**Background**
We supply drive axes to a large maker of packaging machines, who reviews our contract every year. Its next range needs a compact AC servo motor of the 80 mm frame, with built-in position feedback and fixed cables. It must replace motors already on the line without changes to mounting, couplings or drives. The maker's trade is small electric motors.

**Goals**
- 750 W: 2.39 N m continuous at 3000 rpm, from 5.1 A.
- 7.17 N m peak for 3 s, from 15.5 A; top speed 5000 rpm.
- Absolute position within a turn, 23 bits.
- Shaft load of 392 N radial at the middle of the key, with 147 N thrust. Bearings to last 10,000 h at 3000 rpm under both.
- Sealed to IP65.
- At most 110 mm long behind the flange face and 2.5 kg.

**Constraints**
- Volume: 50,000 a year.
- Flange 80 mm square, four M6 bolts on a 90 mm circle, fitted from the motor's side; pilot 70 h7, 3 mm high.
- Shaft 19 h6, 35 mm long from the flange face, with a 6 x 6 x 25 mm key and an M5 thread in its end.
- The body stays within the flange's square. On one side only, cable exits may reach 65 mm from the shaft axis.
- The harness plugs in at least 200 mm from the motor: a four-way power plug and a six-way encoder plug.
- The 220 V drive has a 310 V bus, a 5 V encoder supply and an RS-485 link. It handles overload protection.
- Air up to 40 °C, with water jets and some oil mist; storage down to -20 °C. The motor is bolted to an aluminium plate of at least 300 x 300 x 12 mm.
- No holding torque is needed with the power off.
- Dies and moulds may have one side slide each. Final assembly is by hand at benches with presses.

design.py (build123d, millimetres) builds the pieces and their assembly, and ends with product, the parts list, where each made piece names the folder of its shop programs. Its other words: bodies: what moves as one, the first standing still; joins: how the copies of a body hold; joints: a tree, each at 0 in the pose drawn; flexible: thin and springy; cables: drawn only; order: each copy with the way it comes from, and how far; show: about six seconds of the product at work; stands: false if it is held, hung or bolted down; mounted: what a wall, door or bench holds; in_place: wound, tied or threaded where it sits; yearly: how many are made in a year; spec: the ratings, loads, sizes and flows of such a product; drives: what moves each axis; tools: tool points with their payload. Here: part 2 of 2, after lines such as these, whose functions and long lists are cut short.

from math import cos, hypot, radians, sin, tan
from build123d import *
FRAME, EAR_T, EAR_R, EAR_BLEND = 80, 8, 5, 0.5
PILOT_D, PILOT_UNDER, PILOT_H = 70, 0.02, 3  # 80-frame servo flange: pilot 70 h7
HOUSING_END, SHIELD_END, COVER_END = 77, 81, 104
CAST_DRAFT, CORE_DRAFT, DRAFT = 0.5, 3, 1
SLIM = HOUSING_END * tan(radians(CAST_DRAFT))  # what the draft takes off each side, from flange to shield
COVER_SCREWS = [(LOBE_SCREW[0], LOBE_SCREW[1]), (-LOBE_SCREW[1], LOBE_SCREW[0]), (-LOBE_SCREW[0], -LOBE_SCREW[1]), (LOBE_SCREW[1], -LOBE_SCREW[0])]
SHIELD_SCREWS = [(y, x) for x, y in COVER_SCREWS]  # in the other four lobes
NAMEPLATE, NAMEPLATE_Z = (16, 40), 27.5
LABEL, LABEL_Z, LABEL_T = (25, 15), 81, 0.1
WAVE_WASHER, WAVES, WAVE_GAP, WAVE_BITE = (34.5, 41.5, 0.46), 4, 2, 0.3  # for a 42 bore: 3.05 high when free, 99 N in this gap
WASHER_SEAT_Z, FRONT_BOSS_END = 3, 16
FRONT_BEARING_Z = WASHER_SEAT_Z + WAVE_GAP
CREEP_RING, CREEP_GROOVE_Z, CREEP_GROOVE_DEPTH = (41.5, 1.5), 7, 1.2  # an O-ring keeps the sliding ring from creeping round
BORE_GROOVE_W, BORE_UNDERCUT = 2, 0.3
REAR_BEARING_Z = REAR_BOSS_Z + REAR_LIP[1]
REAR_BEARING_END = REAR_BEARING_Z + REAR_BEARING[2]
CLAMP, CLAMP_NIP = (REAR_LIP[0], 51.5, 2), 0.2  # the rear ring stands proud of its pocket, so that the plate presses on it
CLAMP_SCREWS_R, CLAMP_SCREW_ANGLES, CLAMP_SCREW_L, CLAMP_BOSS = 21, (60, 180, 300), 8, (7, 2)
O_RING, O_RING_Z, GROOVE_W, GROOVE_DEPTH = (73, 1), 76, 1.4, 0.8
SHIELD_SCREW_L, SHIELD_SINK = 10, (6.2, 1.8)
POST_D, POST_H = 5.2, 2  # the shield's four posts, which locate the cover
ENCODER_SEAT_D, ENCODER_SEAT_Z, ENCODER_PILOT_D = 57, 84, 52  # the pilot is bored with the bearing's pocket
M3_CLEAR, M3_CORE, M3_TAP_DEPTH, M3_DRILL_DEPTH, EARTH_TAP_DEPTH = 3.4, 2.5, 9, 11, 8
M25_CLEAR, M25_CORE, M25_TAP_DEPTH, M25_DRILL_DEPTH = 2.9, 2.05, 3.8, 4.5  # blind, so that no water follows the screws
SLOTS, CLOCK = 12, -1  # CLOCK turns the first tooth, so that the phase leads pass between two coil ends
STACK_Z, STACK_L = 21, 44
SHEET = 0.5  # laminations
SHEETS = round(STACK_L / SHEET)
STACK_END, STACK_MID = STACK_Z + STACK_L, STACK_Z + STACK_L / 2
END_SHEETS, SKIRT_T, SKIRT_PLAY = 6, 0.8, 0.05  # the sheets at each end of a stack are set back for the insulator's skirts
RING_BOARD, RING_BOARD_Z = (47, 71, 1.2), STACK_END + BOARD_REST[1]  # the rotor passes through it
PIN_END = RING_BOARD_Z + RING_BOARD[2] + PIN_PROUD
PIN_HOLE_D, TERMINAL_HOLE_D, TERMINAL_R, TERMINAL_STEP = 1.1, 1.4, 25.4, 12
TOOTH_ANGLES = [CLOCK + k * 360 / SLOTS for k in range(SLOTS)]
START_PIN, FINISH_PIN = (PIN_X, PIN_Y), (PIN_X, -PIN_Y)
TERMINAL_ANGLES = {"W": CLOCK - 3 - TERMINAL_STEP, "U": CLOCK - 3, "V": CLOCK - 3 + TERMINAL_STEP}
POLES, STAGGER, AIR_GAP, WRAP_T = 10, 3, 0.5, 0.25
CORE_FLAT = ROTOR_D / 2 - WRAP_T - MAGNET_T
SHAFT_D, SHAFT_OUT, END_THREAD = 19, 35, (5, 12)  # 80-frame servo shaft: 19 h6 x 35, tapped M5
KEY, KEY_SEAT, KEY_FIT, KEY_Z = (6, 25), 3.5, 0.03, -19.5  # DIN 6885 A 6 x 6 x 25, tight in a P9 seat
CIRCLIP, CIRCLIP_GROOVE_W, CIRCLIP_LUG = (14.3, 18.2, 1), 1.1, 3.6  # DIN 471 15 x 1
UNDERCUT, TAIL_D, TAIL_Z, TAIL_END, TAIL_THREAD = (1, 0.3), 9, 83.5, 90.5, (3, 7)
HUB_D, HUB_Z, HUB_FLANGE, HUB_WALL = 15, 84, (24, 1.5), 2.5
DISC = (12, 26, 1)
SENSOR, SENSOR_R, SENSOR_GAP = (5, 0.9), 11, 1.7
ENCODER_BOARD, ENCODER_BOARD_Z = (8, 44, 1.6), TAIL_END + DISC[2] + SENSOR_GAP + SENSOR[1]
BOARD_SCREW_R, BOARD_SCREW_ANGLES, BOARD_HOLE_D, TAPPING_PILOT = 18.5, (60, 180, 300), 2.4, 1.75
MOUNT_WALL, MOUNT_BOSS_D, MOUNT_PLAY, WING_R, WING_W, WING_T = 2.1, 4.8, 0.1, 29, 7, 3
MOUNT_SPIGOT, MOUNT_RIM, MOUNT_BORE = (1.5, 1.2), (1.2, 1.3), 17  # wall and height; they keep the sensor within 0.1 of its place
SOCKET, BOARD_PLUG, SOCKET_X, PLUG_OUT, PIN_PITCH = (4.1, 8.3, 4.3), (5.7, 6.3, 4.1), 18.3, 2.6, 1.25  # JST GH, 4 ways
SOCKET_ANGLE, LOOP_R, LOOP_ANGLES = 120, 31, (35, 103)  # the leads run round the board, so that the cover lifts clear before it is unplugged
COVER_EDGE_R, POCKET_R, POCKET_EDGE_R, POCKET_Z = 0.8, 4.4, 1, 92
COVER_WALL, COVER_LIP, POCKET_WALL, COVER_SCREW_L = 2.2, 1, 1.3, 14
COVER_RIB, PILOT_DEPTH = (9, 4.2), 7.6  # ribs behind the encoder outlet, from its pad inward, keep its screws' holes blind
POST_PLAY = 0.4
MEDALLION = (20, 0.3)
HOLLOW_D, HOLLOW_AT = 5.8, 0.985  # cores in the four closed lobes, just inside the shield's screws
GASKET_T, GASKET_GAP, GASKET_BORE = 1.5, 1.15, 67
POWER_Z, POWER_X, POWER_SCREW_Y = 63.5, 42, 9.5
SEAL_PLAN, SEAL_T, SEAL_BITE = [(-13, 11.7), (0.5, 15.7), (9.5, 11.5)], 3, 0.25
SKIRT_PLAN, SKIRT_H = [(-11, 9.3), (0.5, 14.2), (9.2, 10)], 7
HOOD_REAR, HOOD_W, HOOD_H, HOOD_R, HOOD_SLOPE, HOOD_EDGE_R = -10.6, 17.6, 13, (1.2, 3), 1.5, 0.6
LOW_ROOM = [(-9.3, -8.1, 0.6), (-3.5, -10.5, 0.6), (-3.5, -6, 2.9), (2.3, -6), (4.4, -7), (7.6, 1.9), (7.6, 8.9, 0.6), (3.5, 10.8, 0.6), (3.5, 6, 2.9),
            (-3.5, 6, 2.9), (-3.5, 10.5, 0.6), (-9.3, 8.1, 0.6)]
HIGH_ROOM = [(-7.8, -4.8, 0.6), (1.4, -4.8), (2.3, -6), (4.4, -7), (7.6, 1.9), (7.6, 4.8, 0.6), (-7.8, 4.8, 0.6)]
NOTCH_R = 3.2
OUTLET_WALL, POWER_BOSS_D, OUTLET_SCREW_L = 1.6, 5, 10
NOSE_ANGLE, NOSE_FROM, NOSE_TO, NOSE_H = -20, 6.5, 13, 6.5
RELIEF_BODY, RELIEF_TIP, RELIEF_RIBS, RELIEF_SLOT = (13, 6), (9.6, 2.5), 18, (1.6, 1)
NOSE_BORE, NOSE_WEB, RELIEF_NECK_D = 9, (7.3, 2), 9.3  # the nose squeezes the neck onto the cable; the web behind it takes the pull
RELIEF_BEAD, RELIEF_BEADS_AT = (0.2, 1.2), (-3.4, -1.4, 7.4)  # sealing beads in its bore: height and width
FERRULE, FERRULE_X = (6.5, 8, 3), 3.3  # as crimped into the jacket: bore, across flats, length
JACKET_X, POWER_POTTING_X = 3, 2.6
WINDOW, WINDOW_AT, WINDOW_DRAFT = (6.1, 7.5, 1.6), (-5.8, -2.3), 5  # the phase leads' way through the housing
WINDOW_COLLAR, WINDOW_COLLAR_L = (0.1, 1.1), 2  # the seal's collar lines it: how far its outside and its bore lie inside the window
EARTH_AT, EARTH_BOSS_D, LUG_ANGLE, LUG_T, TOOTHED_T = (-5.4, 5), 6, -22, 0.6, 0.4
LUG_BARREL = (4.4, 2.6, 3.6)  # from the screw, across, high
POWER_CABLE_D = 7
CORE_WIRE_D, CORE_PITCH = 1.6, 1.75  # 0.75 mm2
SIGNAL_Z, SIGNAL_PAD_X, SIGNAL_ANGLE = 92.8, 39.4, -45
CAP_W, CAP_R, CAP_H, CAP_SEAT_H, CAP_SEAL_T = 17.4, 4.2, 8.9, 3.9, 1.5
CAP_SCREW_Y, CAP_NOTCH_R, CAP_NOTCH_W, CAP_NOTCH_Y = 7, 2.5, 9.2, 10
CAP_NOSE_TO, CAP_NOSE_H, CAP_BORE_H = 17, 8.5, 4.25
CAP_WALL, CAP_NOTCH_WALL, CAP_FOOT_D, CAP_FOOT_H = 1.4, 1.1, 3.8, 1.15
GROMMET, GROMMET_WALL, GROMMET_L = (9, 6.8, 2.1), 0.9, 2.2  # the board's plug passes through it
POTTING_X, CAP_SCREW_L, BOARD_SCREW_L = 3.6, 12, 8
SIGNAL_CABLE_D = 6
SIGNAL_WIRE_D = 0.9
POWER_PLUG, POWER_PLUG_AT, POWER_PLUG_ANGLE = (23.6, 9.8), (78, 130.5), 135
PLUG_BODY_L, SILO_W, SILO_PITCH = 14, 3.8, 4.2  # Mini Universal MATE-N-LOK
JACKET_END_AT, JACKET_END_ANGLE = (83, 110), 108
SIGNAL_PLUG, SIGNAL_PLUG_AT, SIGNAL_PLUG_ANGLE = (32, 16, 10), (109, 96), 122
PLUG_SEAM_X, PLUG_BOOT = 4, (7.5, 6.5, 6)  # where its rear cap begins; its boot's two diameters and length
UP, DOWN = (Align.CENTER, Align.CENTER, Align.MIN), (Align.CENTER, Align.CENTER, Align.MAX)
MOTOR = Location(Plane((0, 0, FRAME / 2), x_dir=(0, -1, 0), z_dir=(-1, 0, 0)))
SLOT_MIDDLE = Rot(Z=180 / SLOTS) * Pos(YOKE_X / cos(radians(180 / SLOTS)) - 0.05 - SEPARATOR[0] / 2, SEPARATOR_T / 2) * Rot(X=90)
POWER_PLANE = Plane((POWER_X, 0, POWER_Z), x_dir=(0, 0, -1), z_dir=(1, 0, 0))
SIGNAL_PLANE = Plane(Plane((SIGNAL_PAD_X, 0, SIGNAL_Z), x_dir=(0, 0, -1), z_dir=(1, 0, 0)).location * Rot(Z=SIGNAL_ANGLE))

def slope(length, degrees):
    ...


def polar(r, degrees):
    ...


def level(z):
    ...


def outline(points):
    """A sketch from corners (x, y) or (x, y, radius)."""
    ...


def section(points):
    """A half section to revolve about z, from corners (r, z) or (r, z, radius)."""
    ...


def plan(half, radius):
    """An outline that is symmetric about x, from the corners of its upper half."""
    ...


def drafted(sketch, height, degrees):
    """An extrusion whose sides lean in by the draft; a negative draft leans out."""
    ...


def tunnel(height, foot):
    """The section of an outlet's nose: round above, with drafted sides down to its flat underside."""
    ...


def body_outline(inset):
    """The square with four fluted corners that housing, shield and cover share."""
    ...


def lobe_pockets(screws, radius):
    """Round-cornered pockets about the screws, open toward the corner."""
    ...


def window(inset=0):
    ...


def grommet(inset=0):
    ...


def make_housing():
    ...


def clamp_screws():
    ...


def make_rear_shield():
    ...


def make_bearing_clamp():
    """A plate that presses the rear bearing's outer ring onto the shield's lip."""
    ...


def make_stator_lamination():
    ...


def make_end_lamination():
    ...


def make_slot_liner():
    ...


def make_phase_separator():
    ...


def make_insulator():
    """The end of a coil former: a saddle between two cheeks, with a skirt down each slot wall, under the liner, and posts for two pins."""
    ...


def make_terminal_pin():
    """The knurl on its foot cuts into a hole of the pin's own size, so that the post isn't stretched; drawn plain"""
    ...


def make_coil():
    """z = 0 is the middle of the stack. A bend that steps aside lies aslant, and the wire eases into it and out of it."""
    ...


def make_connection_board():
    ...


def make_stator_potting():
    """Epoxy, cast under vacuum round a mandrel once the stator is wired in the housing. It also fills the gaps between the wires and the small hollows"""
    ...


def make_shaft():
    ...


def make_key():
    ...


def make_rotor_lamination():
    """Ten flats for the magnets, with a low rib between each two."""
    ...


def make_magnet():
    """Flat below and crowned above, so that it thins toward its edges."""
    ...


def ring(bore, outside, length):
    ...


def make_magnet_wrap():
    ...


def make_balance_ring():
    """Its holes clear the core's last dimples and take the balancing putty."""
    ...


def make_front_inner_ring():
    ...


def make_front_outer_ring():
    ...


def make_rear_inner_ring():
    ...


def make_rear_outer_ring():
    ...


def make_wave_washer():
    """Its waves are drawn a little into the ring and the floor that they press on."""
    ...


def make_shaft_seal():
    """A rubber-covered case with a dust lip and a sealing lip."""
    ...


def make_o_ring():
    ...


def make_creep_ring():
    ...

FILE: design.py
def make_circlip():
    """Deepest at its back, with two eyes for the pliers."""
    bore, outside, thickness = CIRCLIP
    eyes = [polar((bore + CIRCLIP_LUG) / 2 - 0.05, a) for a in (20, -20)]
    with BuildPart() as clip:
        with BuildSketch():
            with Locations((-0.25, 0)):
                Circle(outside / 2)
            with Locations(*eyes):
                Circle(CIRCLIP_LUG / 2)
                Circle(0.85, mode=Mode.SUBTRACT)
            Circle(bore / 2, mode=Mode.SUBTRACT)
            Polygon((0, 0), polar(outside, -10), polar(outside, 10), align=None, mode=Mode.SUBTRACT)
        extrude(amount=thickness)
    return clip.part


# ---------------------------------------------------------------- Encoder

def hub_outline():
    """The hub's outside as (r, z), from its nose to the face under the screw."""
    flange, spigot, back = TAIL_END - HUB_FLANGE[1], DISC[0] / 2 - 0.02, TAIL_END + HUB_WALL
    return [(HUB_D / 2 - 0.3, HUB_Z), (HUB_D / 2, HUB_Z + 0.3), (HUB_D / 2, flange), (HUB_FLANGE[0] / 2, flange), (HUB_FLANGE[0] / 2, TAIL_END),
            (spigot, TAIL_END), (spigot, back - 0.3), (spigot - 0.3, back)]


def make_encoder_hub():
    with BuildPart() as hub:
        revolve(section([(TAIL_D / 2 + 0.3, HUB_Z), *hub_outline(), (M3_CLEAR / 2, TAIL_END + HUB_WALL), (M3_CLEAR / 2, TAIL_END), (TAIL_D / 2, TAIL_END), (TAIL_D / 2, HUB_Z + 0.3)]), Axis.Z)
    return hub.part


def make_code_disc():
    return ring(*DISC)


def make_encoder_mount():
    """A deck that centres in the shield's pilot and keeps grease from the disc, with two wings for its screws; the board lies in the rim of its wall."""
    spigot, seat, height = (ENCODER_PILOT_D - MOUNT_PLAY) / 2, (ENCODER_BOARD[1] + MOUNT_PLAY) / 2, ENCODER_BOARD_Z - ENCODER_SEAT_Z
    outside, top, under, lean = seat + MOUNT_RIM[0], height + MOUNT_RIM[1], WING_T - MOUNT_WALL, slope(height - WING_T, DRAFT)
    inside, flange = outside - MOUNT_WALL, ENCODER_SEAT_D / 2
    with BuildPart() as mount:
        with BuildSketch():
            SlotCenterToCenter(2 * WING_R, WING_W, rotation=90)
        extrude(amount=WING_T, taper=DRAFT)
        revolve(section([(0, -MOUNT_SPIGOT[1]), (spigot - 0.3, -MOUNT_SPIGOT[1]), (spigot, 0.3 - MOUNT_SPIGOT[1]), (spigot, 0), (flange, 0), (flange - 0.1, WING_T), (outside + lean, WING_T, 0.5),
                         (outside, top), (seat + 0.3, top), (seat, top - 0.3), (seat, height), (inside, height), (inside - lean, WING_T, 0.5), (0, WING_T)]), Axis.Z)
        with BuildSketch(level(WING_T)):
            with PolarLocations(BOARD_SCREW_R + 0.8, len(BOARD_SCREW_ANGLES), BOARD_SCREW_ANGLES[0]):
                SlotCenterToCenter(1.6, MOUNT_BOSS_D)
        extrude(amount=height - WING_T, taper=DRAFT)
        revolve(section([(0, -MOUNT_SPIGOT[1]), (spigot - MOUNT_SPIGOT[0], -MOUNT_SPIGOT[1]), (spigot - MOUNT_SPIGOT[0] - 0.1, under, 0.5), (MOUNT_BORE / 2, under), (MOUNT_BORE / 2 + 0.1, WING_T), (0, WING_T)]),
                Axis.Z, mode=Mode.SUBTRACT)
        with Locations(*[(*polar(BOARD_SCREW_R, a), height) for a in BOARD_SCREW_ANGLES]):
            Hole(TAPPING_PILOT / 2, PILOT_DEPTH)
        with Locations((0, WING_R), (0, -WING_R)):
            Hole(M3_CLEAR / 2)
    return mount.part


def make_encoder_board():
    with BuildPart() as board:
        add(ring(*ENCODER_BOARD))
        with Locations(*[polar(BOARD_SCREW_R, a) for a in BOARD_SCREW_ANGLES]):
            Hole(BOARD_HOLE_D / 2)
    return board.part


def make_optical_sensor():
    with BuildPart() as chip:
        Box(SENSOR[0], SENSOR[0], SENSOR[1], align=UP)
    return chip.part


def make_board_socket():
    with BuildPart() as socket:
        Box(*SOCKET, align=UP)
        with Locations((0.5, 0, 0.6)):
            Box(SOCKET[0] - 1, BOARD_PLUG[1], SOCKET[2] - 1.6, align=UP, mode=Mode.SUBTRACT)
        with Locations((0.5, 0, SOCKET[2] - 1)):
            Box(SOCKET[0] - 1, 2, 0.5, align=UP, mode=Mode.SUBTRACT)
    return socket.part


def make_board_plug():
    """The lead's plug, keyed by a rib on its back, which ends in the pad that frees its latch."""
    length, width, height = BOARD_PLUG
    with BuildPart() as plug:
        with Locations((SOCKET[0] / 2 + PLUG_OUT, 0, 0.6)):
            for size in ((length, width, SOCKET[2] - 1.6), (length, 2, SOCKET[2] - 1.1), (PLUG_OUT - 0.6, 3, height)):
                Box(*size, align=(Align.MAX, Align.CENTER, Align.MIN))
    return plug.part


# ---------------------------------------------------------------- Cover

def gasket_seat(inset=0):
    """The cover's rebate, which passes inside all eight screws."""
    with BuildSketch() as sketch:
        add(body_outline(SLIM + COVER_LIP + inset))
        add(lobe_pockets(COVER_SCREWS + SHIELD_SCREWS, POCKET_R + inset), mode=Mode.SUBTRACT)
    return sketch.sketch


def cover_room():
    """The hollow of the cover, before its ribs."""
    with BuildSketch(level(SHIELD_END)) as sketch:
        add(body_outline(SLIM + COVER_WALL))
        add(lobe_pockets(COVER_SCREWS + SHIELD_SCREWS, POCKET_R + POCKET_WALL), mode=Mode.SUBTRACT)
        fillet(sketch.vertices().filter_by(lambda v: hypot(v.X, v.Y) > 39), 1.4)
    return drafted(sketch.sketch, COVER_END - SHIELD_END - COVER_WALL, DRAFT)[0]


def make_cover():
    floor, recess = COVER_END - COVER_WALL, POST_H + 0.3
    screws = [SIGNAL_PLANE.from_local_coords((0, y, 0)) for y in (CAP_SCREW_Y, -CAP_SCREW_Y)]
    with BuildPart() as cover:
        add(drafted(level(SHIELD_END) * body_outline(SLIM), COVER_END - SHIELD_END, DRAFT))
        add(drafted(level(POCKET_Z) * lobe_pockets(COVER_SCREWS, POCKET_R), COVER_END - POCKET_Z, -DRAFT), mode=Mode.SUBTRACT)
        rising = cover.edges().filter_by(lambda edge: abs(edge.center().Z - (POCKET_Z + COVER_END) / 2) < 1)
        fillet([edge for edge in rising if min((edge.center() - Vector(x, y, edge.center().Z)).length for x, y in COVER_SCREWS) > POCKET_R + 0.5], POCKET_EDGE_R)
        fillet(cover.edges().group_by(Axis.Z)[-1], COVER_EDGE_R)
        with Locations((0, 0, COVER_END - MEDALLION[1])):
            Cone(MEDALLION[0] / 2 - 1, MEDALLION[0] / 2, MEDALLION[1], align=UP, mode=Mode.SUBTRACT)
        # flat pad for the encoder outlet
        add(drafted(SIGNAL_PLANE * cap_outline(), -1, -DRAFT))
        add(cover_room(), mode=Mode.SUBTRACT)
        extrude(level(SHIELD_END) * gasket_seat(), GASKET_GAP, mode=Mode.SUBTRACT)
        # screw holes through solid columns, with recesses for the shield's posts; the other four lobes are cored out
        for d, depth in ((POST_D + POST_PLAY, recess), (M3_CLEAR + 2 * slope(POCKET_Z - SHIELD_END, DRAFT), POCKET_Z - SHIELD_END)):
            with BuildSketch(level(SHIELD_END)):
                with Locations(*COVER_SCREWS):
                    Circle(d / 2)
            extrude(amount=depth, taper=DRAFT, mode=Mode.SUBTRACT)
        with BuildSketch(level(SHIELD_END)):
            with Locations(*[(x * HOLLOW_AT, y * HOLLOW_AT) for x, y in SHIELD_SCREWS]):
                Circle(HOLLOW_D / 2)
        extrude(amount=floor - SHIELD_END, taper=DRAFT, mode=Mode.SUBTRACT)
        # a rib behind each of the outlet's screws, and the holes in the side
        for screw in screws:
            with BuildSketch(level(floor + 0.5)):
                with Locations((SIGNAL_PAD_X - COVER_RIB[0], screw.Y)):
                    Rectangle(COVER_RIB[0] - COVER_WALL / 2, COVER_RIB[1], align=(Align.MIN, Align.CENTER))
            extrude(amount=screw.Z - floor - 3, taper=DRAFT / 2)
        extrude(SIGNAL_PLANE * grommet(), -COVER_RIB[0], mode=Mode.SUBTRACT)
        with Locations(SIGNAL_PLANE), Locations((0, CAP_SCREW_Y), (0, -CAP_SCREW_Y)):
            Hole(TAPPING_PILOT / 2, PILOT_DEPTH)
    return cover.part


def make_cover_gasket():
    with BuildPart() as gasket:
        with BuildSketch():
            add(gasket_seat(0.1))
            Circle(GASKET_BORE / 2, mode=Mode.SUBTRACT)
        extrude(amount=GASKET_T)
    return gasket.part


# ---------------------------------------------------------------- Outlets

def outlet_room():
    """The hollow of the power outlet: wide under the skirt, narrow and high under the hood."""
    with BuildPart() as room:
        add(drafted(outline(LOW_ROOM), SKIRT_H - OUTLET_WALL, DRAFT))
        add(drafted(outline(HIGH_ROOM), HOOD_H - OUTLET_WALL, DRAFT))
    return room.part


def make_power_outlet():
    """A hood on a skirt, with a notch for each screw and a nose for the strain relief."""
    rear, front, half, lean = HOOD_REAR, SKIRT_PLAN[-1][0] - 0.4, HOOD_W / 2, slope(HOOD_H, 2 * DRAFT)
    nose = Plane.YZ.rotated((0, 0, NOSE_ANGLE))
    with BuildPart() as outlet:
        for length, r in zip((rear, front), HOOD_R):
            extrude(Plane.YZ * outline([(-half, 0), (half, 0), (half - lean, HOOD_H, r), (lean - half, HOOD_H, r)]), length)
        with BuildSketch(Plane.XZ):
            Polygon((rear - 1, SKIRT_H - 1), (rear, SKIRT_H - 1), (rear + HOOD_SLOPE, HOOD_H), (rear - 1, HOOD_H), align=None)
            Polygon((front, SKIRT_H - 1), (front + 1, SKIRT_H - 1), (front + 1, HOOD_H), (front - lean, HOOD_H), align=None)
        extrude(amount=half, both=True, mode=Mode.SUBTRACT)
        add(drafted(plan(SKIRT_PLAN, 1), SKIRT_H, 2 * DRAFT))
        fillet(outlet.edges().filter_by(lambda edge: edge.center().Z > SKIRT_H + 1 and edge.center().X < rear + HOOD_SLOPE + 0.1), HOOD_EDGE_R)
        extrude(nose * tunnel(2 * NOSE_H - 0.02, 2 * NOSE_H + 0.6), NOSE_TO)
        with BuildSketch(level(SKIRT_H), mode=Mode.PRIVATE) as notches:
            with Locations((0, POWER_SCREW_Y + NOTCH_R), (0, -POWER_SCREW_Y - NOTCH_R)):
                SlotCenterToCenter(2 * NOTCH_R, 2 * NOTCH_R, rotation=90)
        add(drafted(notches.sketch, HOOD_H - SKIRT_H, -DRAFT), mode=Mode.SUBTRACT)
        add(outlet_room(), mode=Mode.SUBTRACT)
        with Locations((0, POWER_SCREW_Y), (0, -POWER_SCREW_Y)):
            Hole(M25_CLEAR / 2)
        with Locations(nose.offset(NOSE_TO).location * Pos(Y=NOSE_H)):
            CounterSinkHole(NOSE_BORE / 2, NOSE_BORE / 2 + 0.6, NOSE_TO - NOSE_FROM - NOSE_WEB[1], 90)
            Hole(NOSE_WEB[0] / 2, NOSE_TO - NOSE_FROM + 0.5)
    return outlet.part


def make_strain_relief():
    """A ribbed sleeve that seals the cable in the outlet's nose and keeps it from kinking."""
    neck, bore, back = RELIEF_NECK_D / 2, POWER_CABLE_D / 2, NOSE_FROM + NOSE_WEB[1] - NOSE_TO
    (bead_h, bead_w), (body_d, body_l), (tip_d, tip_l) = RELIEF_BEAD, RELIEF_BODY, RELIEF_TIP
    beads = [corner for z in RELIEF_BEADS_AT[::-1] for corner in ((bore, z + bead_w / 2), (bore - bead_h, z), (bore, z - bead_w / 2))]
    with BuildPart() as relief:
        revolve(section([(bore, back), (NOSE_BORE / 2 - 0.2, back), (neck, back + 1), (neck, 0), (body_d / 2, 0),
                         (body_d / 2 - 0.2, body_l, 0.5), (tip_d / 2, body_l), (tip_d / 2 - 0.2, body_l + tip_l), (bore, body_l + tip_l), *beads]), Axis.Z)
        with BuildSketch(level(body_l / 2)):
            with PolarLocations(body_d / 2, RELIEF_RIBS):
                Rectangle(*RELIEF_SLOT)
        extrude(amount=body_l / 2, taper=-DRAFT, mode=Mode.SUBTRACT)
    return relief.part


def make_ferrule():
    """Crimped to a hexagon on the end of the power cable's jacket; it bears on the web in the outlet's nose."""
    with BuildPart() as ferrule:
        with BuildSketch():
            RegularPolygon(FERRULE[1] / 2, 6, major_radius=False)
            Circle(FERRULE[0] / 2, mode=Mode.SUBTRACT)
        extrude(amount=FERRULE[2])
    return ferrule.part


def make_power_potting():
    """Resin poured into the power outlet, nose down: it bonds to the jacket and locks the ferrule against a push or a twist."""
    nose = Plane.YZ.rotated((0, 0, NOSE_ANGLE))
    with BuildPart() as resin:
        add(outlet_room())
        split(bisect_by=nose.offset(POWER_POTTING_X))
        with BuildSketch(nose.offset(FERRULE_X)):
            with Locations((0, NOSE_H)):
                RegularPolygon(FERRULE[1] / 2, 6, major_radius=False, rotation=90)
        extrude(amount=NOSE_TO, mode=Mode.SUBTRACT)
        with Locations(nose.offset(NOSE_TO).location * Pos(Y=NOSE_H)):
            Hole(POWER_CABLE_D / 2, NOSE_TO)
    return resin.part


def make_outlet_seal():
    """A thick plate that hugs the screws' bosses, with a collar that lines the housing's window."""
    with BuildPart() as seal:
        extrude(plan(SEAL_PLAN, 1.2), SEAL_T)
        chamfer(seal.edges().group_by(Axis.Z)[-1], 0.3)
        extrude(window(WINDOW_COLLAR[0]), -WINDOW_COLLAR_L, taper=WINDOW_DRAFT)
        with BuildSketch():
            with Locations((0, POWER_SCREW_Y), (0, -POWER_SCREW_Y)):
                Circle(POWER_BOSS_D / 2)
            with Locations(EARTH_AT):
                Circle(EARTH_BOSS_D / 2 + 0.2)
            add(window(WINDOW_COLLAR[1]))
        extrude(amount=SEAL_T, both=True, mode=Mode.SUBTRACT)
    return seal.part


def cap_outline():
    """The encoder outlet's square, one diagonal along its nose."""
    with BuildSketch() as sketch:
        RectangleRounded(CAP_W, CAP_W, CAP_R, rotation=45)
    return sketch.sketch


def cap_notches(grow=0):
    """The two corners that are sunk for the screws."""
    with BuildSketch() as sketch:
        with Locations((0, CAP_NOTCH_Y), (0, -CAP_NOTCH_Y)):
            RectangleRounded(CAP_NOTCH_W + 2 * grow, CAP_NOTCH_W + 2 * grow, CAP_NOTCH_R + grow, rotation=45)
    return sketch.sketch


def cap_room():
    with BuildSketch() as sketch:
        RectangleRounded(CAP_W - 2 * CAP_WALL, CAP_W - 2 * CAP_WALL, CAP_R - CAP_WALL, rotation=45)
        add(cap_notches(CAP_NOTCH_WALL), mode=Mode.SUBTRACT)
        fillet(sketch.vertices().filter_by(lambda v: abs(v.Y) > CAP_SCREW_Y - 1.5), 0.6)
    return drafted(sketch.sketch, CAP_H - CAP_WALL, DRAFT)[0]


def make_encoder_outlet():
    with BuildPart() as cap:
        extrude(cap_outline(), CAP_H, taper=2 * DRAFT)
        fillet(cap.edges().group_by(Axis.Z)[-1], 1)
        extrude(Plane.YZ * tunnel(CAP_NOSE_H, CAP_NOSE_H + 0.4), CAP_NOSE_TO)
        add(drafted(level(CAP_SEAT_H) * cap_notches(), CAP_H - CAP_SEAT_H, -DRAFT), mode=Mode.SUBTRACT)
        add(cap_room(), mode=Mode.SUBTRACT)
        # two feet limit the seal's squeeze
        with Locations((0, CAP_SCREW_Y), (0, -CAP_SCREW_Y)):
            Cylinder(CAP_FOOT_D / 2, CAP_FOOT_H, align=DOWN)
            Hole(BOARD_HOLE_D / 2)
        with Locations(Plane((CAP_NOSE_TO, 0, CAP_BORE_H), z_dir=(1, 0, 0))):
            Hole(SIGNAL_CABLE_D / 2, CAP_NOSE_TO - CAP_W / 3 + 0.5)
    return cap.part


def make_potting():
    """Resin poured into the encoder outlet, nose down: it seals the end of the cable's jacket and takes the pull."""
    with BuildPart() as resin:
        add(cap_room())
        split(bisect_by=Plane.YZ.offset(POTTING_X))
        with Locations(Plane((CAP_NOSE_TO, 0, CAP_BORE_H), z_dir=(1, 0, 0))):
            Hole(SIGNAL_CABLE_D / 2, CAP_NOSE_TO)
    return resin.part


def make_encoder_seal():
    """A flat seal with a collar that lines the hole in the cover."""
    with BuildPart() as seal:
        extrude(cap_outline(), CAP_SEAL_T)
        extrude(grommet(), -GROMMET_L, taper=DRAFT)
        extrude(grommet(GROMMET_WALL), GROMMET_L, both=True, mode=Mode.SUBTRACT)
        with Locations((0, CAP_SCREW_Y), (0, -CAP_SCREW_Y)):
            Hole(CAP_FOOT_D / 2 + 0.1)
    return seal.part


# ---------------------------------------------------------------- Labels, plugs and fasteners

def label(size):
    with BuildPart() as film:
        with BuildSketch():
            RectangleRounded(*size, 0.8)
        extrude(amount=LABEL_T)
    return film.part


def make_nameplate():
    return label(NAMEPLATE)


def make_warning_label():
    return label(LABEL)


def make_power_plug():
    """Four silos on a square body with a latch; the wires enter at x = 0."""
    length, side = POWER_PLUG
    with BuildPart() as plug:
        with BuildSketch(Plane.YZ):
            RectangleRounded(side, side, 0.6)
        extrude(amount=PLUG_BODY_L)
        with BuildSketch(Plane.YZ.offset(PLUG_BODY_L)):
            with GridLocations(SILO_PITCH, SILO_PITCH, 2, 2):
                RectangleRounded(SILO_W, SILO_W, 0.7)
        extrude(amount=length - PLUG_BODY_L)
        with BuildSketch(Plane.YZ.offset(length)):
            with GridLocations(SILO_PITCH, SILO_PITCH, 2, 2):
                Circle(1.3)
        extrude(amount=-8, mode=Mode.SUBTRACT)
        with BuildSketch(Plane.XZ):
            Polygon((2, 6.2), (7, 6.2), (7, side / 2), (9, side / 2), (9, 6.2), (14, 6.2), (14, 5.6), (15.5, 6.6), (14.5, 7.2), (2, 7.2), align=None)
        extrude(amount=1.7, both=True)
    return plug.part


def make_encoder_plug():
    """A shell with a rear cap and a boot for the cable."""
    (length, width, height), (root_d, tip_d, boot_l) = SIGNAL_PLUG, PLUG_BOOT
    with BuildPart() as plug:
        with BuildSketch(Plane.YZ):
            RectangleRounded(width, height, 1)
        extrude(amount=length)
        chamfer(plug.edges().group_by(Axis.X)[0], 0.6)
        with BuildSketch(Plane.YZ.offset(PLUG_SEAM_X)):
            Rectangle(width, height)
            RectangleRounded(width - 0.6, height - 0.6, 0.7, mode=Mode.SUBTRACT)
        extrude(amount=0.3, mode=Mode.SUBTRACT)
        with Locations(Rot(Y=-90)):
            Cone(root_d / 2, tip_d / 2, boot_l, align=UP)
        with BuildSketch(Plane.YZ.offset(length)):
            Trapezoid(width - 3, height / 2, 75)
        extrude(amount=-7, mode=Mode.SUBTRACT)
    return plug.part


def make_earth_lug():
    """A ring terminal whose barrel is bent upright."""
    reach, barrel_d, barrel_h = LUG_BARREL
    with BuildPart() as lug:
        with BuildSketch():
            Circle(2.75)
            Rectangle(reach, 2.4, align=(Align.MIN, Align.CENTER))
            Circle(1.6, mode=Mode.SUBTRACT)
        extrude(amount=LUG_T)
        with Locations((reach, 0)):
            Cylinder(barrel_d / 2, barrel_h, align=UP)
    return lug.part


def make_toothed_washer():
    with BuildPart() as washer:
        with BuildSketch():
            Circle(3)
            Circle(1.6, mode=Mode.SUBTRACT)
            with PolarLocations(3, 8):
                Rectangle(1.2, 0.7, mode=Mode.SUBTRACT)
        extrude(amount=TOOTHED_T)
    return washer.part


def cap_screw(d, length, head_d, key):
    with BuildPart() as screw:
        revolve(section([(0, -length), (0.38 * d, -length), (d / 2, 0.12 * d - length), (d / 2, 0), (head_d / 2, 0), (head_d / 2, 0.9 * d), (head_d / 2 - 0.25, d), (0, d)]), Axis.Z)
        with BuildSketch(level(d)):
            RegularPolygon(key / 2, 6, major_radius=False)
        extrude(amount=-0.55 * d, mode=Mode.SUBTRACT)
    return screw.part


def pan_screw(d, length, head_d, head_h, point):
    with BuildPart() as screw:
        revolve(section([(0, -length), (d / 2 - min(point, 0.9), -length), (d / 2, point - length), (d / 2, 0), (head_d / 2, 0), (head_d / 2, head_h, 0.55 * head_h), (0, head_h)]), Axis.Z)
        with BuildSketch(level(head_h)):
            Rectangle(d, d / 4)
            Rectangle(d / 4, d)
        extrude(amount=-head_h / 2, mode=Mode.SUBTRACT)
    return screw.part


def make_cover_screw():
    return cap_screw(3, COVER_SCREW_L, 5.5, 2.5)


def make_encoder_screw():
    return cap_screw(3, 8, 5.5, 2.5)


def make_outlet_screw():
    return cap_screw(2.5, OUTLET_SCREW_L, 4.5, 2)


def button_screw(length):
    with BuildPart() as screw:
        revolve(section([(0, -length), (1.15, -length), (1.5, 0.35 - length), (1.5, 0), (2.85, 0), (2.85, 0.5), (2, 1.65, 1.5), (0, 1.65)]), Axis.Z)
        with BuildSketch(level(1.65)):
            RegularPolygon(1, 6, major_radius=False)
        extrude(amount=-1, mode=Mode.SUBTRACT)
    return screw.part


def make_shield_screw():
    return button_screw(SHIELD_SCREW_L)


def make_clamp_screw():
    return button_screw(CLAMP_SCREW_L)


def make_earth_screw():
    return pan_screw(3, 6, 5.6, 2.4, 0.35)


def make_board_screw():
    return pan_screw(2.2, BOARD_SCREW_L, 4.2, 1.8, 1.8)


def make_cap_screw():
    return pan_screw(2.2, CAP_SCREW_L, 4.2, 1.8, 1.8)


# ---------------------------------------------------------------- Places

def on_axis(z, angle=0):
    return MOTOR * Pos(Z=z) * Rot(Z=angle)


def on_top(z):
    """Flat on the housing's upper side, which its draft tilts."""
    return MOTOR * Pos(0, FRAME / 2 - slope(z, CAST_DRAFT), z) * Rot(X=CAST_DRAFT - 90)


FLIP = Rot(X=180)
POWER = MOTOR * POWER_PLANE.location
NOSE = POWER * Rot(Z=NOSE_ANGLE)
EARTH = POWER * Pos(*EARTH_AT) * Rot(Z=LUG_ANGLE)
SIGNAL = MOTOR * SIGNAL_PLANE.location
CAP = SIGNAL * Pos(Z=CAP_FOOT_H)
READER = on_axis(ENCODER_BOARD_Z, SOCKET_ANGLE)
BOARD_TOP = READER * Pos(Z=ENCODER_BOARD[2])
HALF_STACKS = [on_axis(STACK_MID) * FLIP, on_axis(STACK_MID, STAGGER)]
POWER_END = Pos(*POWER_PLUG_AT, POWER_PLUG[1] / 2) * Rot(Z=POWER_PLUG_ANGLE)
JACKET_END = Pos(*JACKET_END_AT, POWER_PLUG[1] / 2) * Rot(Z=JACKET_END_ANGLE)
SIGNAL_END = Pos(*SIGNAL_PLUG_AT, SIGNAL_PLUG[2] / 2) * Rot(Z=SIGNAL_PLUG_ANGLE)

if __name__ == "__main__":
    stator_lamination, insulator, slot_liner, coil, separator = make_stator_lamination(), make_insulator(), make_slot_liner(), make_coil(), make_phase_separator()
    end_lamination, pin, clamp_screw = make_end_lamination(), make_terminal_pin(), make_clamp_screw()
    rotor_lamination, magnet, balance_ring = make_rotor_lamination(), make_magnet(), make_balance_ring()
    shield_screw, cover_screw, encoder_screw, board_screw = make_shield_screw(), make_cover_screw(), make_encoder_screw(), make_board_screw()
    outlet_screw, small_screw = make_outlet_screw(), make_cap_screw()
    assembly = Compound(children=[
        MOTOR * make_housing(),  # Housing-1
        MOTOR * make_rear_shield(),  # Rear shield-1
        MOTOR * make_cover(),  # Encoder cover-1
        *[on_axis(STACK_Z + k * SHEET, a) * stator_lamination for a in TOOTH_ANGLES for k in range(END_SHEETS, SHEETS - END_SHEETS)],  # Stator lamination
        *[on_axis(z + k * SHEET, a) * end_lamination for a in TOOTH_ANGLES for z in (STACK_Z, STACK_END - END_SHEETS * SHEET) for k in range(END_SHEETS)],  # End lamination
        *[on_axis(STACK_MID, a) * side * slot_liner for a in TOOTH_ANGLES for side in (Pos(), FLIP)],  # Slot liner
        *[on_axis(STACK_MID, a) * side * Pos(Z=STACK_L / 2) * insulator for a in TOOTH_ANGLES for side in (FLIP, Pos())],  # Insulator
        *[on_axis(PIN_END, a) * Pos(*at) * pin for a in TOOTH_ANGLES for at in (START_PIN, FINISH_PIN)],  # Terminal pin
        *[on_axis(STACK_MID, a) * coil for a in TOOTH_ANGLES],  # Coil
        *[on_axis(STACK_MID, a) * SLOT_MIDDLE * separator for a in TOOTH_ANGLES],  # Phase separator
        on_axis(RING_BOARD_Z) * make_connection_board(),  # Connection board-1
        MOTOR * make_stator_potting(),  # Stator potting-1
        MOTOR * make_shaft(),  # Shaft-1
        MOTOR * Plane((0, SHAFT_D / 2 - KEY_SEAT, KEY_Z), x_dir=(0, 0, 1), z_dir=(0, 1, 0)).location * make_key(),  # Key-1
        *[half * Pos(Z=k * SHEET) * rotor_lamination for half in HALF_STACKS for k in range(SHEETS // 2)],  # Rotor lamination
        *[half * Rot(Z=k * 360 / POLES) * Pos(X=CORE_FLAT) * magnet for half in HALF_STACKS for k in range(POLES)],  # Magnet
        *[half * Pos(Z=STACK_L / 2) * balance_ring for half in HALF_STACKS],  # Balance ring
        on_axis(STACK_Z) * make_magnet_wrap(),  # Magnet wrap-1
        on_axis(FRONT_BEARING_Z) * make_front_inner_ring(),  # Front inner ring-1
        on_axis(FRONT_BEARING_Z) * make_front_outer_ring(),  # Front outer ring-1
        on_axis(REAR_BEARING_Z) * make_rear_inner_ring(),  # Rear inner ring-1
        on_axis(REAR_BEARING_Z) * make_rear_outer_ring(),  # Rear outer ring-1
        on_axis(REAR_BEARING_END) * make_circlip(),  # Circlip-1
        on_axis(REAR_BEARING_END) * make_bearing_clamp(),  # Bearing clamp-1
        *[on_axis(REAR_BEARING_END + CLAMP[2]) * Pos(*at) * clamp_screw for at in clamp_screws()],  # Clamp screw
        on_axis(WASHER_SEAT_Z - WAVE_BITE / 2) * make_wave_washer(),  # Wave washer-1
        on_axis(CREEP_GROOVE_Z + BORE_GROOVE_W / 2) * make_creep_ring(),  # Creep ring-1
        on_axis(-PILOT_H) * make_shaft_seal(),  # Shaft seal-1
        on_axis(O_RING_Z) * make_o_ring(),  # O-ring-1
        *[MOTOR * Pos(x, y, SHIELD_END - SHIELD_SINK[1]) * shield_screw for x, y in SHIELD_SCREWS],  # Shield screw
        MOTOR * make_encoder_hub(),  # Encoder hub-1
        on_axis(TAIL_END) * make_code_disc(),  # Code disc-1
        on_axis(ENCODER_SEAT_Z) * make_encoder_mount(),  # Encoder mount-1
        on_axis(TAIL_END + HUB_WALL) * encoder_screw,  # Encoder screw-1
        *[on_axis(ENCODER_SEAT_Z + WING_T) * Pos(Y=y) * encoder_screw for y in (WING_R, -WING_R)],  # Encoder screw
        READER * make_encoder_board(),  # Encoder board-1
        READER * Pos(-SENSOR_R, 0, -SENSOR[1]) * make_optical_sensor(),  # Optical sensor-1
        BOARD_TOP * Pos(X=SOCKET_X) * make_board_socket(),  # Board socket-1
        BOARD_TOP * Pos(X=SOCKET_X) * make_board_plug(),  # Board plug-1
        *[BOARD_TOP * Pos(*polar(BOARD_SCREW_R, a)) * board_screw for a in BOARD_SCREW_ANGLES],  # Board screw
        on_axis(SHIELD_END) * make_cover_gasket(),  # Cover gasket-1
        *[MOTOR * Pos(x, y, POCKET_Z) * cover_screw for x, y in COVER_SCREWS],  # Cover screw
        POWER * Pos(Z=SEAL_BITE - SEAL_T) * make_outlet_seal(),  # Outlet seal-1
        POWER * make_power_outlet(),  # Power outlet-1
        NOSE * Pos(NOSE_TO, 0, NOSE_H) * Rot(Y=90) * make_strain_relief(),  # Strain relief-1
        NOSE * Pos(FERRULE_X, 0, NOSE_H) * Rot(Y=90) * make_ferrule(),  # Ferrule-1
        POWER * make_power_potting(),  # Power potting-1
        *[POWER * Pos(0, y, SKIRT_H) * outlet_screw for y in (POWER_SCREW_Y, -POWER_SCREW_Y)],  # Outlet screw
        EARTH * make_toothed_washer(),  # Toothed washer-1
        EARTH * Pos(Z=TOOTHED_T) * make_earth_lug(),  # Earth lug-1
        EARTH * Pos(Z=TOOTHED_T + LUG_T) * make_earth_screw(),  # Earth screw-1
        SIGNAL * make_encoder_seal(),  # Encoder seal-1
        CAP * make_encoder_outlet(),  # Encoder outlet-1
        CAP * make_potting(),  # Potting-1
        *[CAP * Pos(0, y, CAP_SEAT_H) * small_screw for y in (CAP_SCREW_Y, -CAP_SCREW_Y)],  # Cap screw
        on_top(NAMEPLATE_Z) * make_nameplate(),  # Nameplate-1
        on_top(LABEL_Z) * Pos(Z=0.03) * make_warning_label(),  # Warning label-1
        POWER_END * make_power_plug(),  # Power plug-1
        SIGNAL_END * make_encoder_plug(),  # Encoder plug-1
    ])


# ---------------------------------------------------------------- Product

def copies(piece, first, last=None):
    return [f"{piece}-{k}" for k in (range(first, last + 1) if last else range(1, first + 1))]


def way(place, point, direction):
    """A cable's point and direction, given in a piece's frame."""
    at = (place * Pos(*point)).position
    return ["stator", [round(v, 2) for v in at], [round(v, 3) for v in ((place * Pos(*point) * Pos(*direction)).position - at).normalized()]]


FRONT, BACK, NEAR, FAR_SIDE, TOP = [1, 0, 0], [-1, 0, 0], [0, -1, 0], [0, 1, 0], [0, 0, 1]  # toward the shaft end, the cover, the outlets, the other side, the nameplate
ROOM = Pos()
BLACK = "#17181c plastic"
PLAIN_SHEETS = SHEETS - 2 * END_SHEETS
ENDS = [copies("End lamination", k * END_SHEETS + 1, (k + 1) * END_SHEETS) for k in range(2 * SLOTS)]
STACKS = [ENDS[2 * k] + copies("Stator lamination", k * PLAIN_SHEETS + 1, (k + 1) * PLAIN_SHEETS) + ENDS[2 * k + 1] for k in range(SLOTS)]
ROTOR_SHEETS = copies("Rotor lamination", SHEETS // 2)[::-1] + copies("Rotor lamination", SHEETS // 2 + 1, SHEETS)  # from front to back
MAGNET_ANGLES = [first + turn * k * 360 / POLES for first, turn in ((0, -1), (STAGGER, 1)) for k in range(POLES)]
ROTOR = ["Shaft-1", "Key-1", *ROTOR_SHEETS, *copies("Magnet", 2 * POLES), *copies("Balance ring", 2), "Magnet wrap-1", "Front inner ring-1", "Rear inner ring-1",
         "Circlip-1", "Encoder hub-1", "Code disc-1", "Encoder screw-1"]


def put(names, side, travel):
    return {"put": [names] if isinstance(names, str) else names, "from": side, "travel": travel}


def outward(angle):
    x, y = polar(1, angle)
    return [0, round(-x, 4), round(y, 4)]


def segment_steps(k):
    """One tooth: stacked, capped, lined, pinned and wound."""
    return {"group": f"tooth {k + 1}", "steps": [
        {"put": STACKS[k][:1]}, *[put(sheet, BACK, 2) for sheet in STACKS[k][1:]], put(f"Insulator-{2 * k + 1}", FRONT, 8), put(f"Insulator-{2 * k + 2}", BACK, 8),
        put(f"Slot liner-{2 * k + 1}", outward(TOOTH_ANGLES[k] + 90), 8), put(f"Slot liner-{2 * k + 2}", outward(TOOTH_ANGLES[k] - 90), 8),
        put(copies("Terminal pin", 2 * k + 1, 2 * k + 2), BACK, 6), {"put": [f"Coil-{k + 1}"], "in_place": "wound"}]}


def segment_joins(k):
    sheets, coil, middle, pins = STACKS[k], f"Coil-{k + 1}", STACKS[k][SHEETS // 2], copies("Terminal pin", 2 * k + 1, 2 * k + 2)
    return [*[[a, b, "press"] for a, b in zip(sheets, sheets[1:])],  # the die presses each sheet's dimples into the next
            [middle, "Housing-1", "glue"],  # the housing is shrunk onto all the sheets at 180 C, with retaining adhesive
            # the stator's potting runs into the joints between iron, films, insulators and wire, and bonds them
            *[[liner, middle, "glue"] for liner in copies("Slot liner", 2 * k + 1, 2 * k + 2)], [f"Phase separator-{k + 1}", "Stator potting-1", "glue"],
            [f"Insulator-{2 * k + 1}", sheets[0], "glue"], [f"Insulator-{2 * k + 2}", sheets[-1], "glue"],
            [coil, f"Insulator-{2 * k + 2}", "linked"],  # wound tight over both insulators
            *[[pin, f"Insulator-{2 * k + 2}", "press"] for pin in pins], *[[pin, other, "solder"] for pin in pins for other in (coil, "Connection board-1")]]


def phase_lead(phase, start, across, colour):
    """From its place in the power cable's end, through the seal's collar and the board's notch to its terminal."""
    flat, angle = RING_BOARD_Z + RING_BOARD[2] + CORE_WIRE_D / 2 + 0.05, TERMINAL_ANGLES[phase]
    y = WINDOW_AT[1] + across
    return {"d": CORE_WIRE_D, "finish": colour, "through": [
        way(NOSE, (JACKET_X, start[0], NOSE_H + start[1]), (-1, -0.25, -0.2)), way(POWER, (-4.4, y + 0.1, 0.9), (-0.6, -0.1, -1)),
        way(POWER, (-5.8, y, -2.6), (-0.38, 0, -0.92)), way(MOTOR, (33.8, y, flat - 0.8), (-0.92, 0, 0.39)),
        way(MOTOR, (*polar(TERMINAL_R, angle), flat), (-1, across / 2.5, -0.05))]}


def earth_lead():
    """A loop under the hood, with 15 of slack: it is the last core to come taut, and lets the outlet be held aside while the lug is screwed down."""
    return {"d": CORE_WIRE_D, "finish": "#7fb32a plastic", "through": [
        way(NOSE, (JACKET_X, -0.2, NOSE_H + 1.7), (-1, -0.6, 0.5)), way(POWER, (-2.7, -3.7, 10.4), (-1, 0, 0.1)), way(POWER, (-6.8, 0, 9.9), (0, 1, -0.2)),
        way(POWER, (-3.7, 3.8, 7.7), (1, 0.1, -0.7)), way(EARTH, (LUG_BARREL[0], 0, TOOTHED_T + LUG_BARREL[2]), (0, 0, -1))]}


def plug_core(y, z, colour):
    """One core from the end of the jacket into its silo of the power plug."""
    return {"d": CORE_WIRE_D, "finish": colour, "through": [way(JACKET_END, (0, y / 2, z / 2), (1, 0, 0)), way(POWER_END, (0, y, z), (1, 0, 0))]}


def signal_lead(pin, colour):
    """From the encoder cable's end, through the cover and round the board to its place in the plug."""
    y, z = (pin - 2.5) * PIN_PITCH, ENCODER_BOARD_Z + ENCODER_BOARD[2] + SOCKET[2] / 2
    return {"d": SIGNAL_WIRE_D, "finish": colour, "through": [
        way(CAP, (POTTING_X, y, CAP_BORE_H), (-1, 0, 0)), way(SIGNAL, (-1, y, 0), (0, 0, -1)), way(SIGNAL, (-1, y, 2 - COVER_RIB[0]), (0, 0, -1)),
        *[way(on_axis(z, angle), (LOOP_R + y, 0, 0), (0, 1, 0)) for angle in LOOP_ANGLES],
        way(BOARD_TOP, (SOCKET_X + SOCKET[0] / 2 + PLUG_OUT, y, SOCKET[2] / 2), (-1, 0, 0))]}


product = {
    "name": "AC servo motor, 80 mm frame, 750 W",
    "yearly": 50000,
    "pieces": {
        "Housing": {"folder": "housing", "material": "aluminium A380", "finish": "aluminium"},
        "Rear shield": {"folder": "rear_shield", "material": "aluminium A380", "finish": "aluminium"},
        "Encoder cover": {"folder": "encoder_cover", "material": "PBT-GF30 V0", "finish": BLACK},
        "Stator lamination": {"folder": "stator_lamination", "material": "electrical steel M400-50A", "finish": "steel"},  # the strip comes insulated on both faces (C5)
        "End lamination": {"folder": "end_lamination", "material": "electrical steel M400-50A", "finish": "steel"},  # the strip comes insulated on both faces (C5)
        "Slot liner": {"folder": "slot_liner", "material": "PET", "finish": "#efe9d2 plastic", "flexible": True},
        "Insulator": {"folder": "insulator", "material": "PBT-GF30 V0", "finish": "#e3d9b0 plastic"},
        "Terminal pin": {"bought": "bobbin terminal pin 0.8 x 7 with a knurled foot, tinned", "material": "brass C260", "finish": "tin", "grams": 0.03},
        "Coil": {"folder": "coil", "material": "copper", "finish": "copper"},
        "Phase separator": {"folder": "phase_separator", "material": "PET", "finish": "#efe9d2 plastic", "flexible": True},
        "Connection board": {"folder": "connection_board", "material": "FR4", "finish": "green plastic"},
        "Stator potting": {"bought": "heat-conducting epoxy potting resin, class H", "finish": "black plastic", "grams": 88},
        "Shaft": {"folder": "shaft", "material": "steel C45", "finish": "steel"},
        "Key": {"bought": "parallel key DIN 6885 A 6 x 6 x 25", "material": "steel C45", "finish": "steel", "grams": 7},
        "Rotor lamination": {"folder": "rotor_lamination", "material": "electrical steel M400-50A", "finish": "steel"},  # the strip comes insulated on both faces (C5)
        "Magnet": {"bought": "NdFeB N48SH loaf magnet 22 x 11 x 3, nickel plated", "finish": "nickel", "grams": 4.8},
        "Balance ring": {"folder": "balance_ring", "material": "aluminium 5052-H32", "finish": "aluminium"},
        "Magnet wrap": {"bought": "glass-fibre banding tape with epoxy, 0.25 thick", "finish": "#d9c9a0 plastic", "flexible": True, "grams": 2.8},  # flexible only until it has cured
        "Front inner ring": {"bought": "BEARING 6004"},
        "Front outer ring": {"bought": "BEARING 6004"},
        "Rear inner ring": {"bought": "BEARING 6202"},
        "Rear outer ring": {"bought": "BEARING 6202"},
        "Circlip": {"bought": "circlip DIN 471 15 x 1", "material": "spring steel", "finish": "blackened steel", "flexible": True, "grams": 0.7},
        "Bearing clamp": {"folder": "bearing_clamp", "material": "structural steel S355", "finish": "zinc steel"},
        "Clamp screw": {"bought": f"ISO7380 M3x{CLAMP_SCREW_L}"},
        "Wave washer": {"bought": "bearing preload wave washer 34.5 x 41.5 x 0.46, 99 N at 2", "material": "spring steel", "finish": "blackened steel", "flexible": True, "grams": 1.5},
        "Creep ring": {"bought": "ORING 41.5x1.5", "material": "rubber NBR"},
        "Shaft seal": {"bought": "rotary shaft seal TC 20 x 30 x 5 FKM", "material": "rubber FKM", "finish": "black rubber", "grams": 4},
        "O-ring": {"bought": "ORING 73x1", "material": "rubber NBR"},
        "Shield screw": {"bought": f"ISO7380 M3x{SHIELD_SCREW_L}"},
        "Encoder hub": {"folder": "encoder_hub", "material": "aluminium 6061-T6", "finish": "aluminium"},
        "Code disc": {"bought": "reflective glass code disc 26 x 12 x 1", "material": "glass", "finish": "chrome", "grams": 1},
        "Encoder mount": {"folder": "encoder_mount", "material": "PPS-GF40", "finish": "#3a342e plastic"},
        "Encoder screw": {"bought": "ISO4762 M3x8"},
        "Encoder board": {"folder": "encoder_board", "material": "FR4", "finish": "green plastic"},
        "Optical sensor": {"bought": "reflective absolute encoder chip with LED, QFN32 5 x 5, 5 V, 125 C", "finish": "black plastic", "grams": 0.1},
        "Board socket": {"bought": "JST GH socket SM04B-GHS-TB, 4 ways", "material": "PA6", "finish": "#eee8d8 plastic", "grams": 0.2},
        "Board plug": {"bought": "JST GH plug GHR-04V-S, 4 ways", "material": "PA6", "finish": "white plastic", "grams": 0.1},
        "Board screw": {"bought": f"TAPPING 2.2x{BOARD_SCREW_L}"},
        "Cover gasket": {"folder": "cover_gasket", "material": "rubber NBR", "finish": "black rubber"},
        "Cover screw": {"bought": f"ISO4762 M3x{COVER_SCREW_L}"},
        "Outlet seal": {"folder": "outlet_seal", "material": "rubber NBR", "finish": "black rubber"},
        "Power outlet": {"folder": "power_outlet", "material": "PBT-GF30 V0", "finish": BLACK},
        "Strain relief": {"folder": "strain_relief", "material": "TPU", "finish": "#202227 plastic"},
        "Ferrule": {"bought": "crimp ferrule 7.2 x 8.4 x 3 for a 7 cable jacket", "material": "brass C260", "finish": "tin", "grams": 0.4},
        "Power potting": {"bought": "epoxy potting resin", "finish": "black plastic", "grams": 0.4},
        "Outlet screw": {"bought": f"ISO4762 M2.5x{OUTLET_SCREW_L}"},
        "Toothed washer": {"bought": "toothed lock washer DIN 6798 A 3.2", "material": "spring steel", "finish": "zinc steel", "grams": 0.05},
        "Earth lug": {"bought": "earth ring terminal M3 for 0.75 mm2", "material": "copper", "finish": "tin", "grams": 0.2},
        "Earth screw": {"bought": "ISO7045 M3x6"},
        "Encoder seal": {"folder": "encoder_seal", "material": "rubber NBR", "finish": "black rubber"},
        "Encoder outlet": {"folder": "encoder_outlet", "material": "PBT-GF30 V0", "finish": BLACK},
        "Potting": {"bought": "polyurethane potting resin", "finish": "black plastic", "grams": 0.25},
        "Cap screw": {"bought": f"TAPPING 2.2x{CAP_SCREW_L}", "finish": "blackened steel"},
        "Nameplate": {"folder": "nameplate", "material": "PET", "finish": "#c9cbcc plastic", "flexible": True},
        "Warning label": {"folder": "warning_label", "material": "PET", "finish": "white plastic", "flexible": True},
        "Power plug": {"bought": "power plug AMP 172167-1, 4 ways, 600 V 9 A", "material": "PA6", "finish": "#ddd8c4 plastic", "grams": 3},  # 9 A continuous; the 15.5 A peak lasts 3 s
        "Encoder plug": {"bought": "encoder plug IEEE 1394, 6 ways", "material": "PVC", "finish": BLACK, "grams": 8},
    },
    "bodies": {"stator": ["Housing-1"], "rotor": ROTOR},
    "joins": [
        *[join for k in range(SLOTS) for join in segment_joins(k)],
        *[[sheet, "Shaft-1", "press"] for sheet in ROTOR_SHEETS], ["Balance ring-1", "Shaft-1", "press"], ["Balance ring-2", "Shaft-1", "press"],  # on the knurl
        # each magnet is bonded to its whole half stack and to the balance ring at its end, and the wrap to all magnets
        *[[f"Magnet-{k + 1}", f"Balance ring-{k // POLES + 1}", "glue"] for k in range(2 * POLES)], ["Magnet wrap-1", "Magnet-1", "glue"],
        ["Key-1", "Shaft-1", "press"], ["Front inner ring-1", "Shaft-1", "press"], ["Rear inner ring-1", "Shaft-1", "press"],
        ["Rear outer ring-1", "Rear shield-1", "press"], ["Circlip-1", "Shaft-1", "snap"],
        ["Stator potting-1", "Housing-1", "glue"], ["Stator potting-1", "Connection board-1", "glue"],
        ["Shaft seal-1", "Housing-1", "press"], ["Code disc-1", "Encoder hub-1", "glue"],
        # medium threadlocker on the machine screws; the earth screw has its toothed washer
        ["Encoder screw-1", "Shaft-1", "glue"], *[[screw, "Rear shield-1", "glue"] for screw in copies("Encoder screw", 2, 3) + copies("Clamp screw", 3) + copies("Cover screw", 4)],
        *[[screw, "Housing-1", "glue"] for screw in copies("Shield screw", 4) + copies("Outlet screw", 2)],
        ["Optical sensor-1", "Encoder board-1", "solder"], ["Board socket-1", "Encoder board-1", "solder"],
        ["Board plug-1", "Board socket-1", "press"],
        ["Strain relief-1", "Power outlet-1", "press"], ["Power potting-1", "Power outlet-1", "glue"], ["Ferrule-1", "Power potting-1", "glue"],
        ["Cover gasket-1", "Encoder cover-1", "glue"],  # self-adhesive, stuck in the rebate before the cover goes on
        ["Potting-1", "Encoder outlet-1", "glue"], ["Nameplate-1", "Housing-1", "glue"],
        ["Warning label-1", "Rear shield-1", "glue"],  # stuck across housing, shield and cover
    ],
    "joints": [{"name": "shaft", "type": "hinge", "on": "stator", "moves": "rotor", "at": [0, 0, FRAME / 2], "axis": FRONT}],
    "drives": [{"joint": "shaft", "by": ["Coil-1", "Magnet-1"], "rated": 2.39, "peak": 7.17, "speed": 30000, "brake": False}],
    "tools": [{"on": "Shaft-1", "at": [-KEY_Z, 0, FRAME / 2], "payload_kg": 40}],
    # Supply, all from the drive, which also holds the fuse, the current limit, the overload protection and the stop circuit:
    #   motor    three phases of PWM from a 310 V bus, 5.1 A rated, 15.5 A peak: power plug, power cable, leads U, V, W, connection board, pins, coils
    #   earth    power plug, power cable, green and yellow lead, lug on the housing
    #   encoder  5 V, 150 mA and an RS-485 pair: encoder plug, encoder cable, four leads, board plug; the board makes its own 3.3 V
    "cables": [
        {"d": POWER_CABLE_D, "finish": "black rubber", "through": [
            way(NOSE, (JACKET_X, 0, NOSE_H), (1, 0, 0)), way(NOSE, (NOSE_TO + RELIEF_BODY[1] + RELIEF_TIP[1], 0, NOSE_H), (1, 0, 0)),
            way(ROOM, (-26, -50, 25.5), (1, 0, -0.5)), way(ROOM, (-4, -47, 14.5), (1, 0.2, -0.45)), way(ROOM, (26, -36.2, 10), (1, 0.65, 0)), way(ROOM, (58, -11, 10), (1, 0.8, 0)),
            way(ROOM, (94, 36, 10), (0.45, 1, 0)), way(ROOM, (101, 73, 5), (-0.25, 1, -0.05)), way(JACKET_END, (0, 0, 0), (1, 0, 0))]},
        *[plug_core(y * SILO_PITCH / 2, z * SILO_PITCH / 2, "white plastic") for y in (1, -1) for z in (1, -1)],
        phase_lead("W", (-1.7, -0.2), -CORE_PITCH, "black plastic"), phase_lead("U", (0.2, -1.5), 0, "red plastic"), phase_lead("V", (1.7, 0.2), CORE_PITCH, "white plastic"), earth_lead(),
        {"d": SIGNAL_CABLE_D, "finish": "black rubber", "through": [
            way(CAP, (POTTING_X, 0, CAP_BORE_H), (1, 0, 0)), way(CAP, (CAP_NOSE_TO, 0, CAP_BORE_H), (1, 0, 0)),
            way(ROOM, (-64, -45.5, 17), (1, -0.05, -0.5)), way(ROOM, (-27, -46, 4), (1, 0, -0.15)), way(ROOM, (2, -44.6, 3), (1, 0.2, 0)), way(ROOM, (45, -20, 3), (1, 0.8, 0)),
            way(ROOM, (108, 43, 3), (0.55, 1, 0)), way(SIGNAL_END, (-PLUG_BOOT[2], 0, 0), (1, 0, 0))]},
        *[signal_lead(pin, f"{colour} plastic") for pin, colour in enumerate(("red", "black", "blue", "white"), 1)],
    ],
    "order": [
        *[segment_steps(k) for k in range(SLOTS)],
        {"group": "wound stator", "steps": [  # each tooth slides onto its neighbour's tongue; the locked ring is gripped in its bore
            {"put": ["@tooth 1"]}, *[put(f"@tooth {k + 1}", BACK, 64) for k in range(1, SLOTS)],
            put(copies("Phase separator", SLOTS), BACK, 59), put("Connection board-1", BACK, 5)]},
        {"group": "shield", "steps": [{"put": ["Rear shield-1"]}, put(["Rear inner ring-1", "Rear outer ring-1"], BACK, 16), put("Bearing clamp-1", BACK, 6),
                                      put(copies("Clamp screw", 3), BACK, 12), put("O-ring-1", FRONT, 12)]},
        {"group": "rotor", "steps": [
            {"put": ["Shaft-1"]}, put("Balance ring-1", BACK, 74), *[put(sheet, BACK, 74) for sheet in ROTOR_SHEETS],
            put("Balance ring-2", BACK, 25), *[put(name, outward(angle), 5) for name, angle in zip(copies("Magnet", 2 * POLES), MAGNET_ANGLES)],
            {"put": ["Magnet wrap-1"], "in_place": "wound"},
            put(["Front inner ring-1", "Front outer ring-1"], FRONT, 55),
            put("@shield", BACK, 25), put("Circlip-1", BACK, 12)]},  # pressed on by its bearing's inner ring, through the clamp's bore
        {"group": "disc", "steps": [{"put": ["Encoder hub-1"]}, put("Code disc-1", BACK, 5)]},  # its tracks are centred on the hub's bore to 0.005 before the adhesive cures
        {"group": "reader", "steps": [{"put": ["Encoder board-1"]}, put("Optical sensor-1", FRONT, 3), put("Board socket-1", BACK, 3)]},
        {"group": "cap", "steps": [{"put": ["Encoder outlet-1"]}, {"put": ["Potting-1"], "in_place": "poured"}]},
        {"group": "cover", "steps": [{"put": ["Encoder cover-1"]}, put("Cover gasket-1", FRONT, 4), put("Encoder seal-1", NEAR, 5), put("@cap", NEAR, 5), put(copies("Cap screw", 2), NEAR, 15)]},
        # the relief goes in empty; the cable is pushed on through the open sole, takes its ferrule and lug, and is drawn back
        {"group": "power lead", "steps": [{"put": ["Power outlet-1"]}, put("Strain relief-1", [cos(radians(NOSE_ANGLE)), 0, sin(radians(NOSE_ANGLE))], 8),
                                          put("Ferrule-1", FAR_SIDE, 14), {"put": ["Power potting-1"], "in_place": "poured"}]},
        {"put": ["Housing-1"]}, put("@wound stator", BACK, 66),
        put("Outlet seal-1", NEAR, 7), put("Toothed washer-1", NEAR, 3), put("Earth lug-1", NEAR, 3), put("Earth screw-1", NEAR, 9),
        put("@power lead", NEAR, 8), put(copies("Outlet screw", 2), NEAR, 20),
        {"put": ["Stator potting-1"], "in_place": "poured"},  # after the phase leads are soldered from the open rear end, and sealed in the collar
        put("Wave washer-1", BACK, 79), put("Creep ring-1", BACK, 74),
        put("@rotor", BACK, 116), put(copies("Shield screw", 4), BACK, 14), put("Shaft seal-1", FRONT, 40), put("Key-1", TOP, 6),
        put("Encoder mount-1", BACK, 10), put(copies("Encoder screw", 2, 3), BACK, 12), put("@disc", BACK, 12), put("Encoder screw-1", BACK, 10),
        put("@reader", BACK, 6), put(copies("Board screw", 3), BACK, 10),
        # a turn against a master encoder then stores the rotor's zero and the disc's run-out in the board's memory
        put("Board plug-1", outward(SOCKET_ANGLE), 5), put("@cover", BACK, 22), put(copies("Cover screw", 4), BACK, 28),
        put(["Nameplate-1", "Warning label-1"], TOP, 3),
        put(["Power plug-1", "Encoder plug-1"], TOP, 15),
    ],
    "show": [{"move": {"shaft": 1080}, "seconds": 2.2}, {"move": {"shaft": 360}, "seconds": 1.6}, {"move": {"shaft": 180}, "seconds": 1}, {"move": {"shaft": 0}, "seconds": 1}],
    "stands": False,
    "mounted": ["Housing-1"],
    "spec": {
        "grams": 2260,
        "volts": 220, "watts": 750, "ip": 65,
        "mates": [["Housing-1", "PCD 90"], ["Shaft-1", "M5"]],
        "loads": [{"on": "Shaft-1", "newtons": 392, "way": [0, 0, -1], "at": [-KEY_Z, 0, FRAME / 2]}, {"on": "Shaft-1", "newtons": 147, "way": BACK, "at": [SHAFT_OUT, 0, FRAME / 2]},
                  {"joint": "shaft", "newton_metres": 7.17}],
    },
}
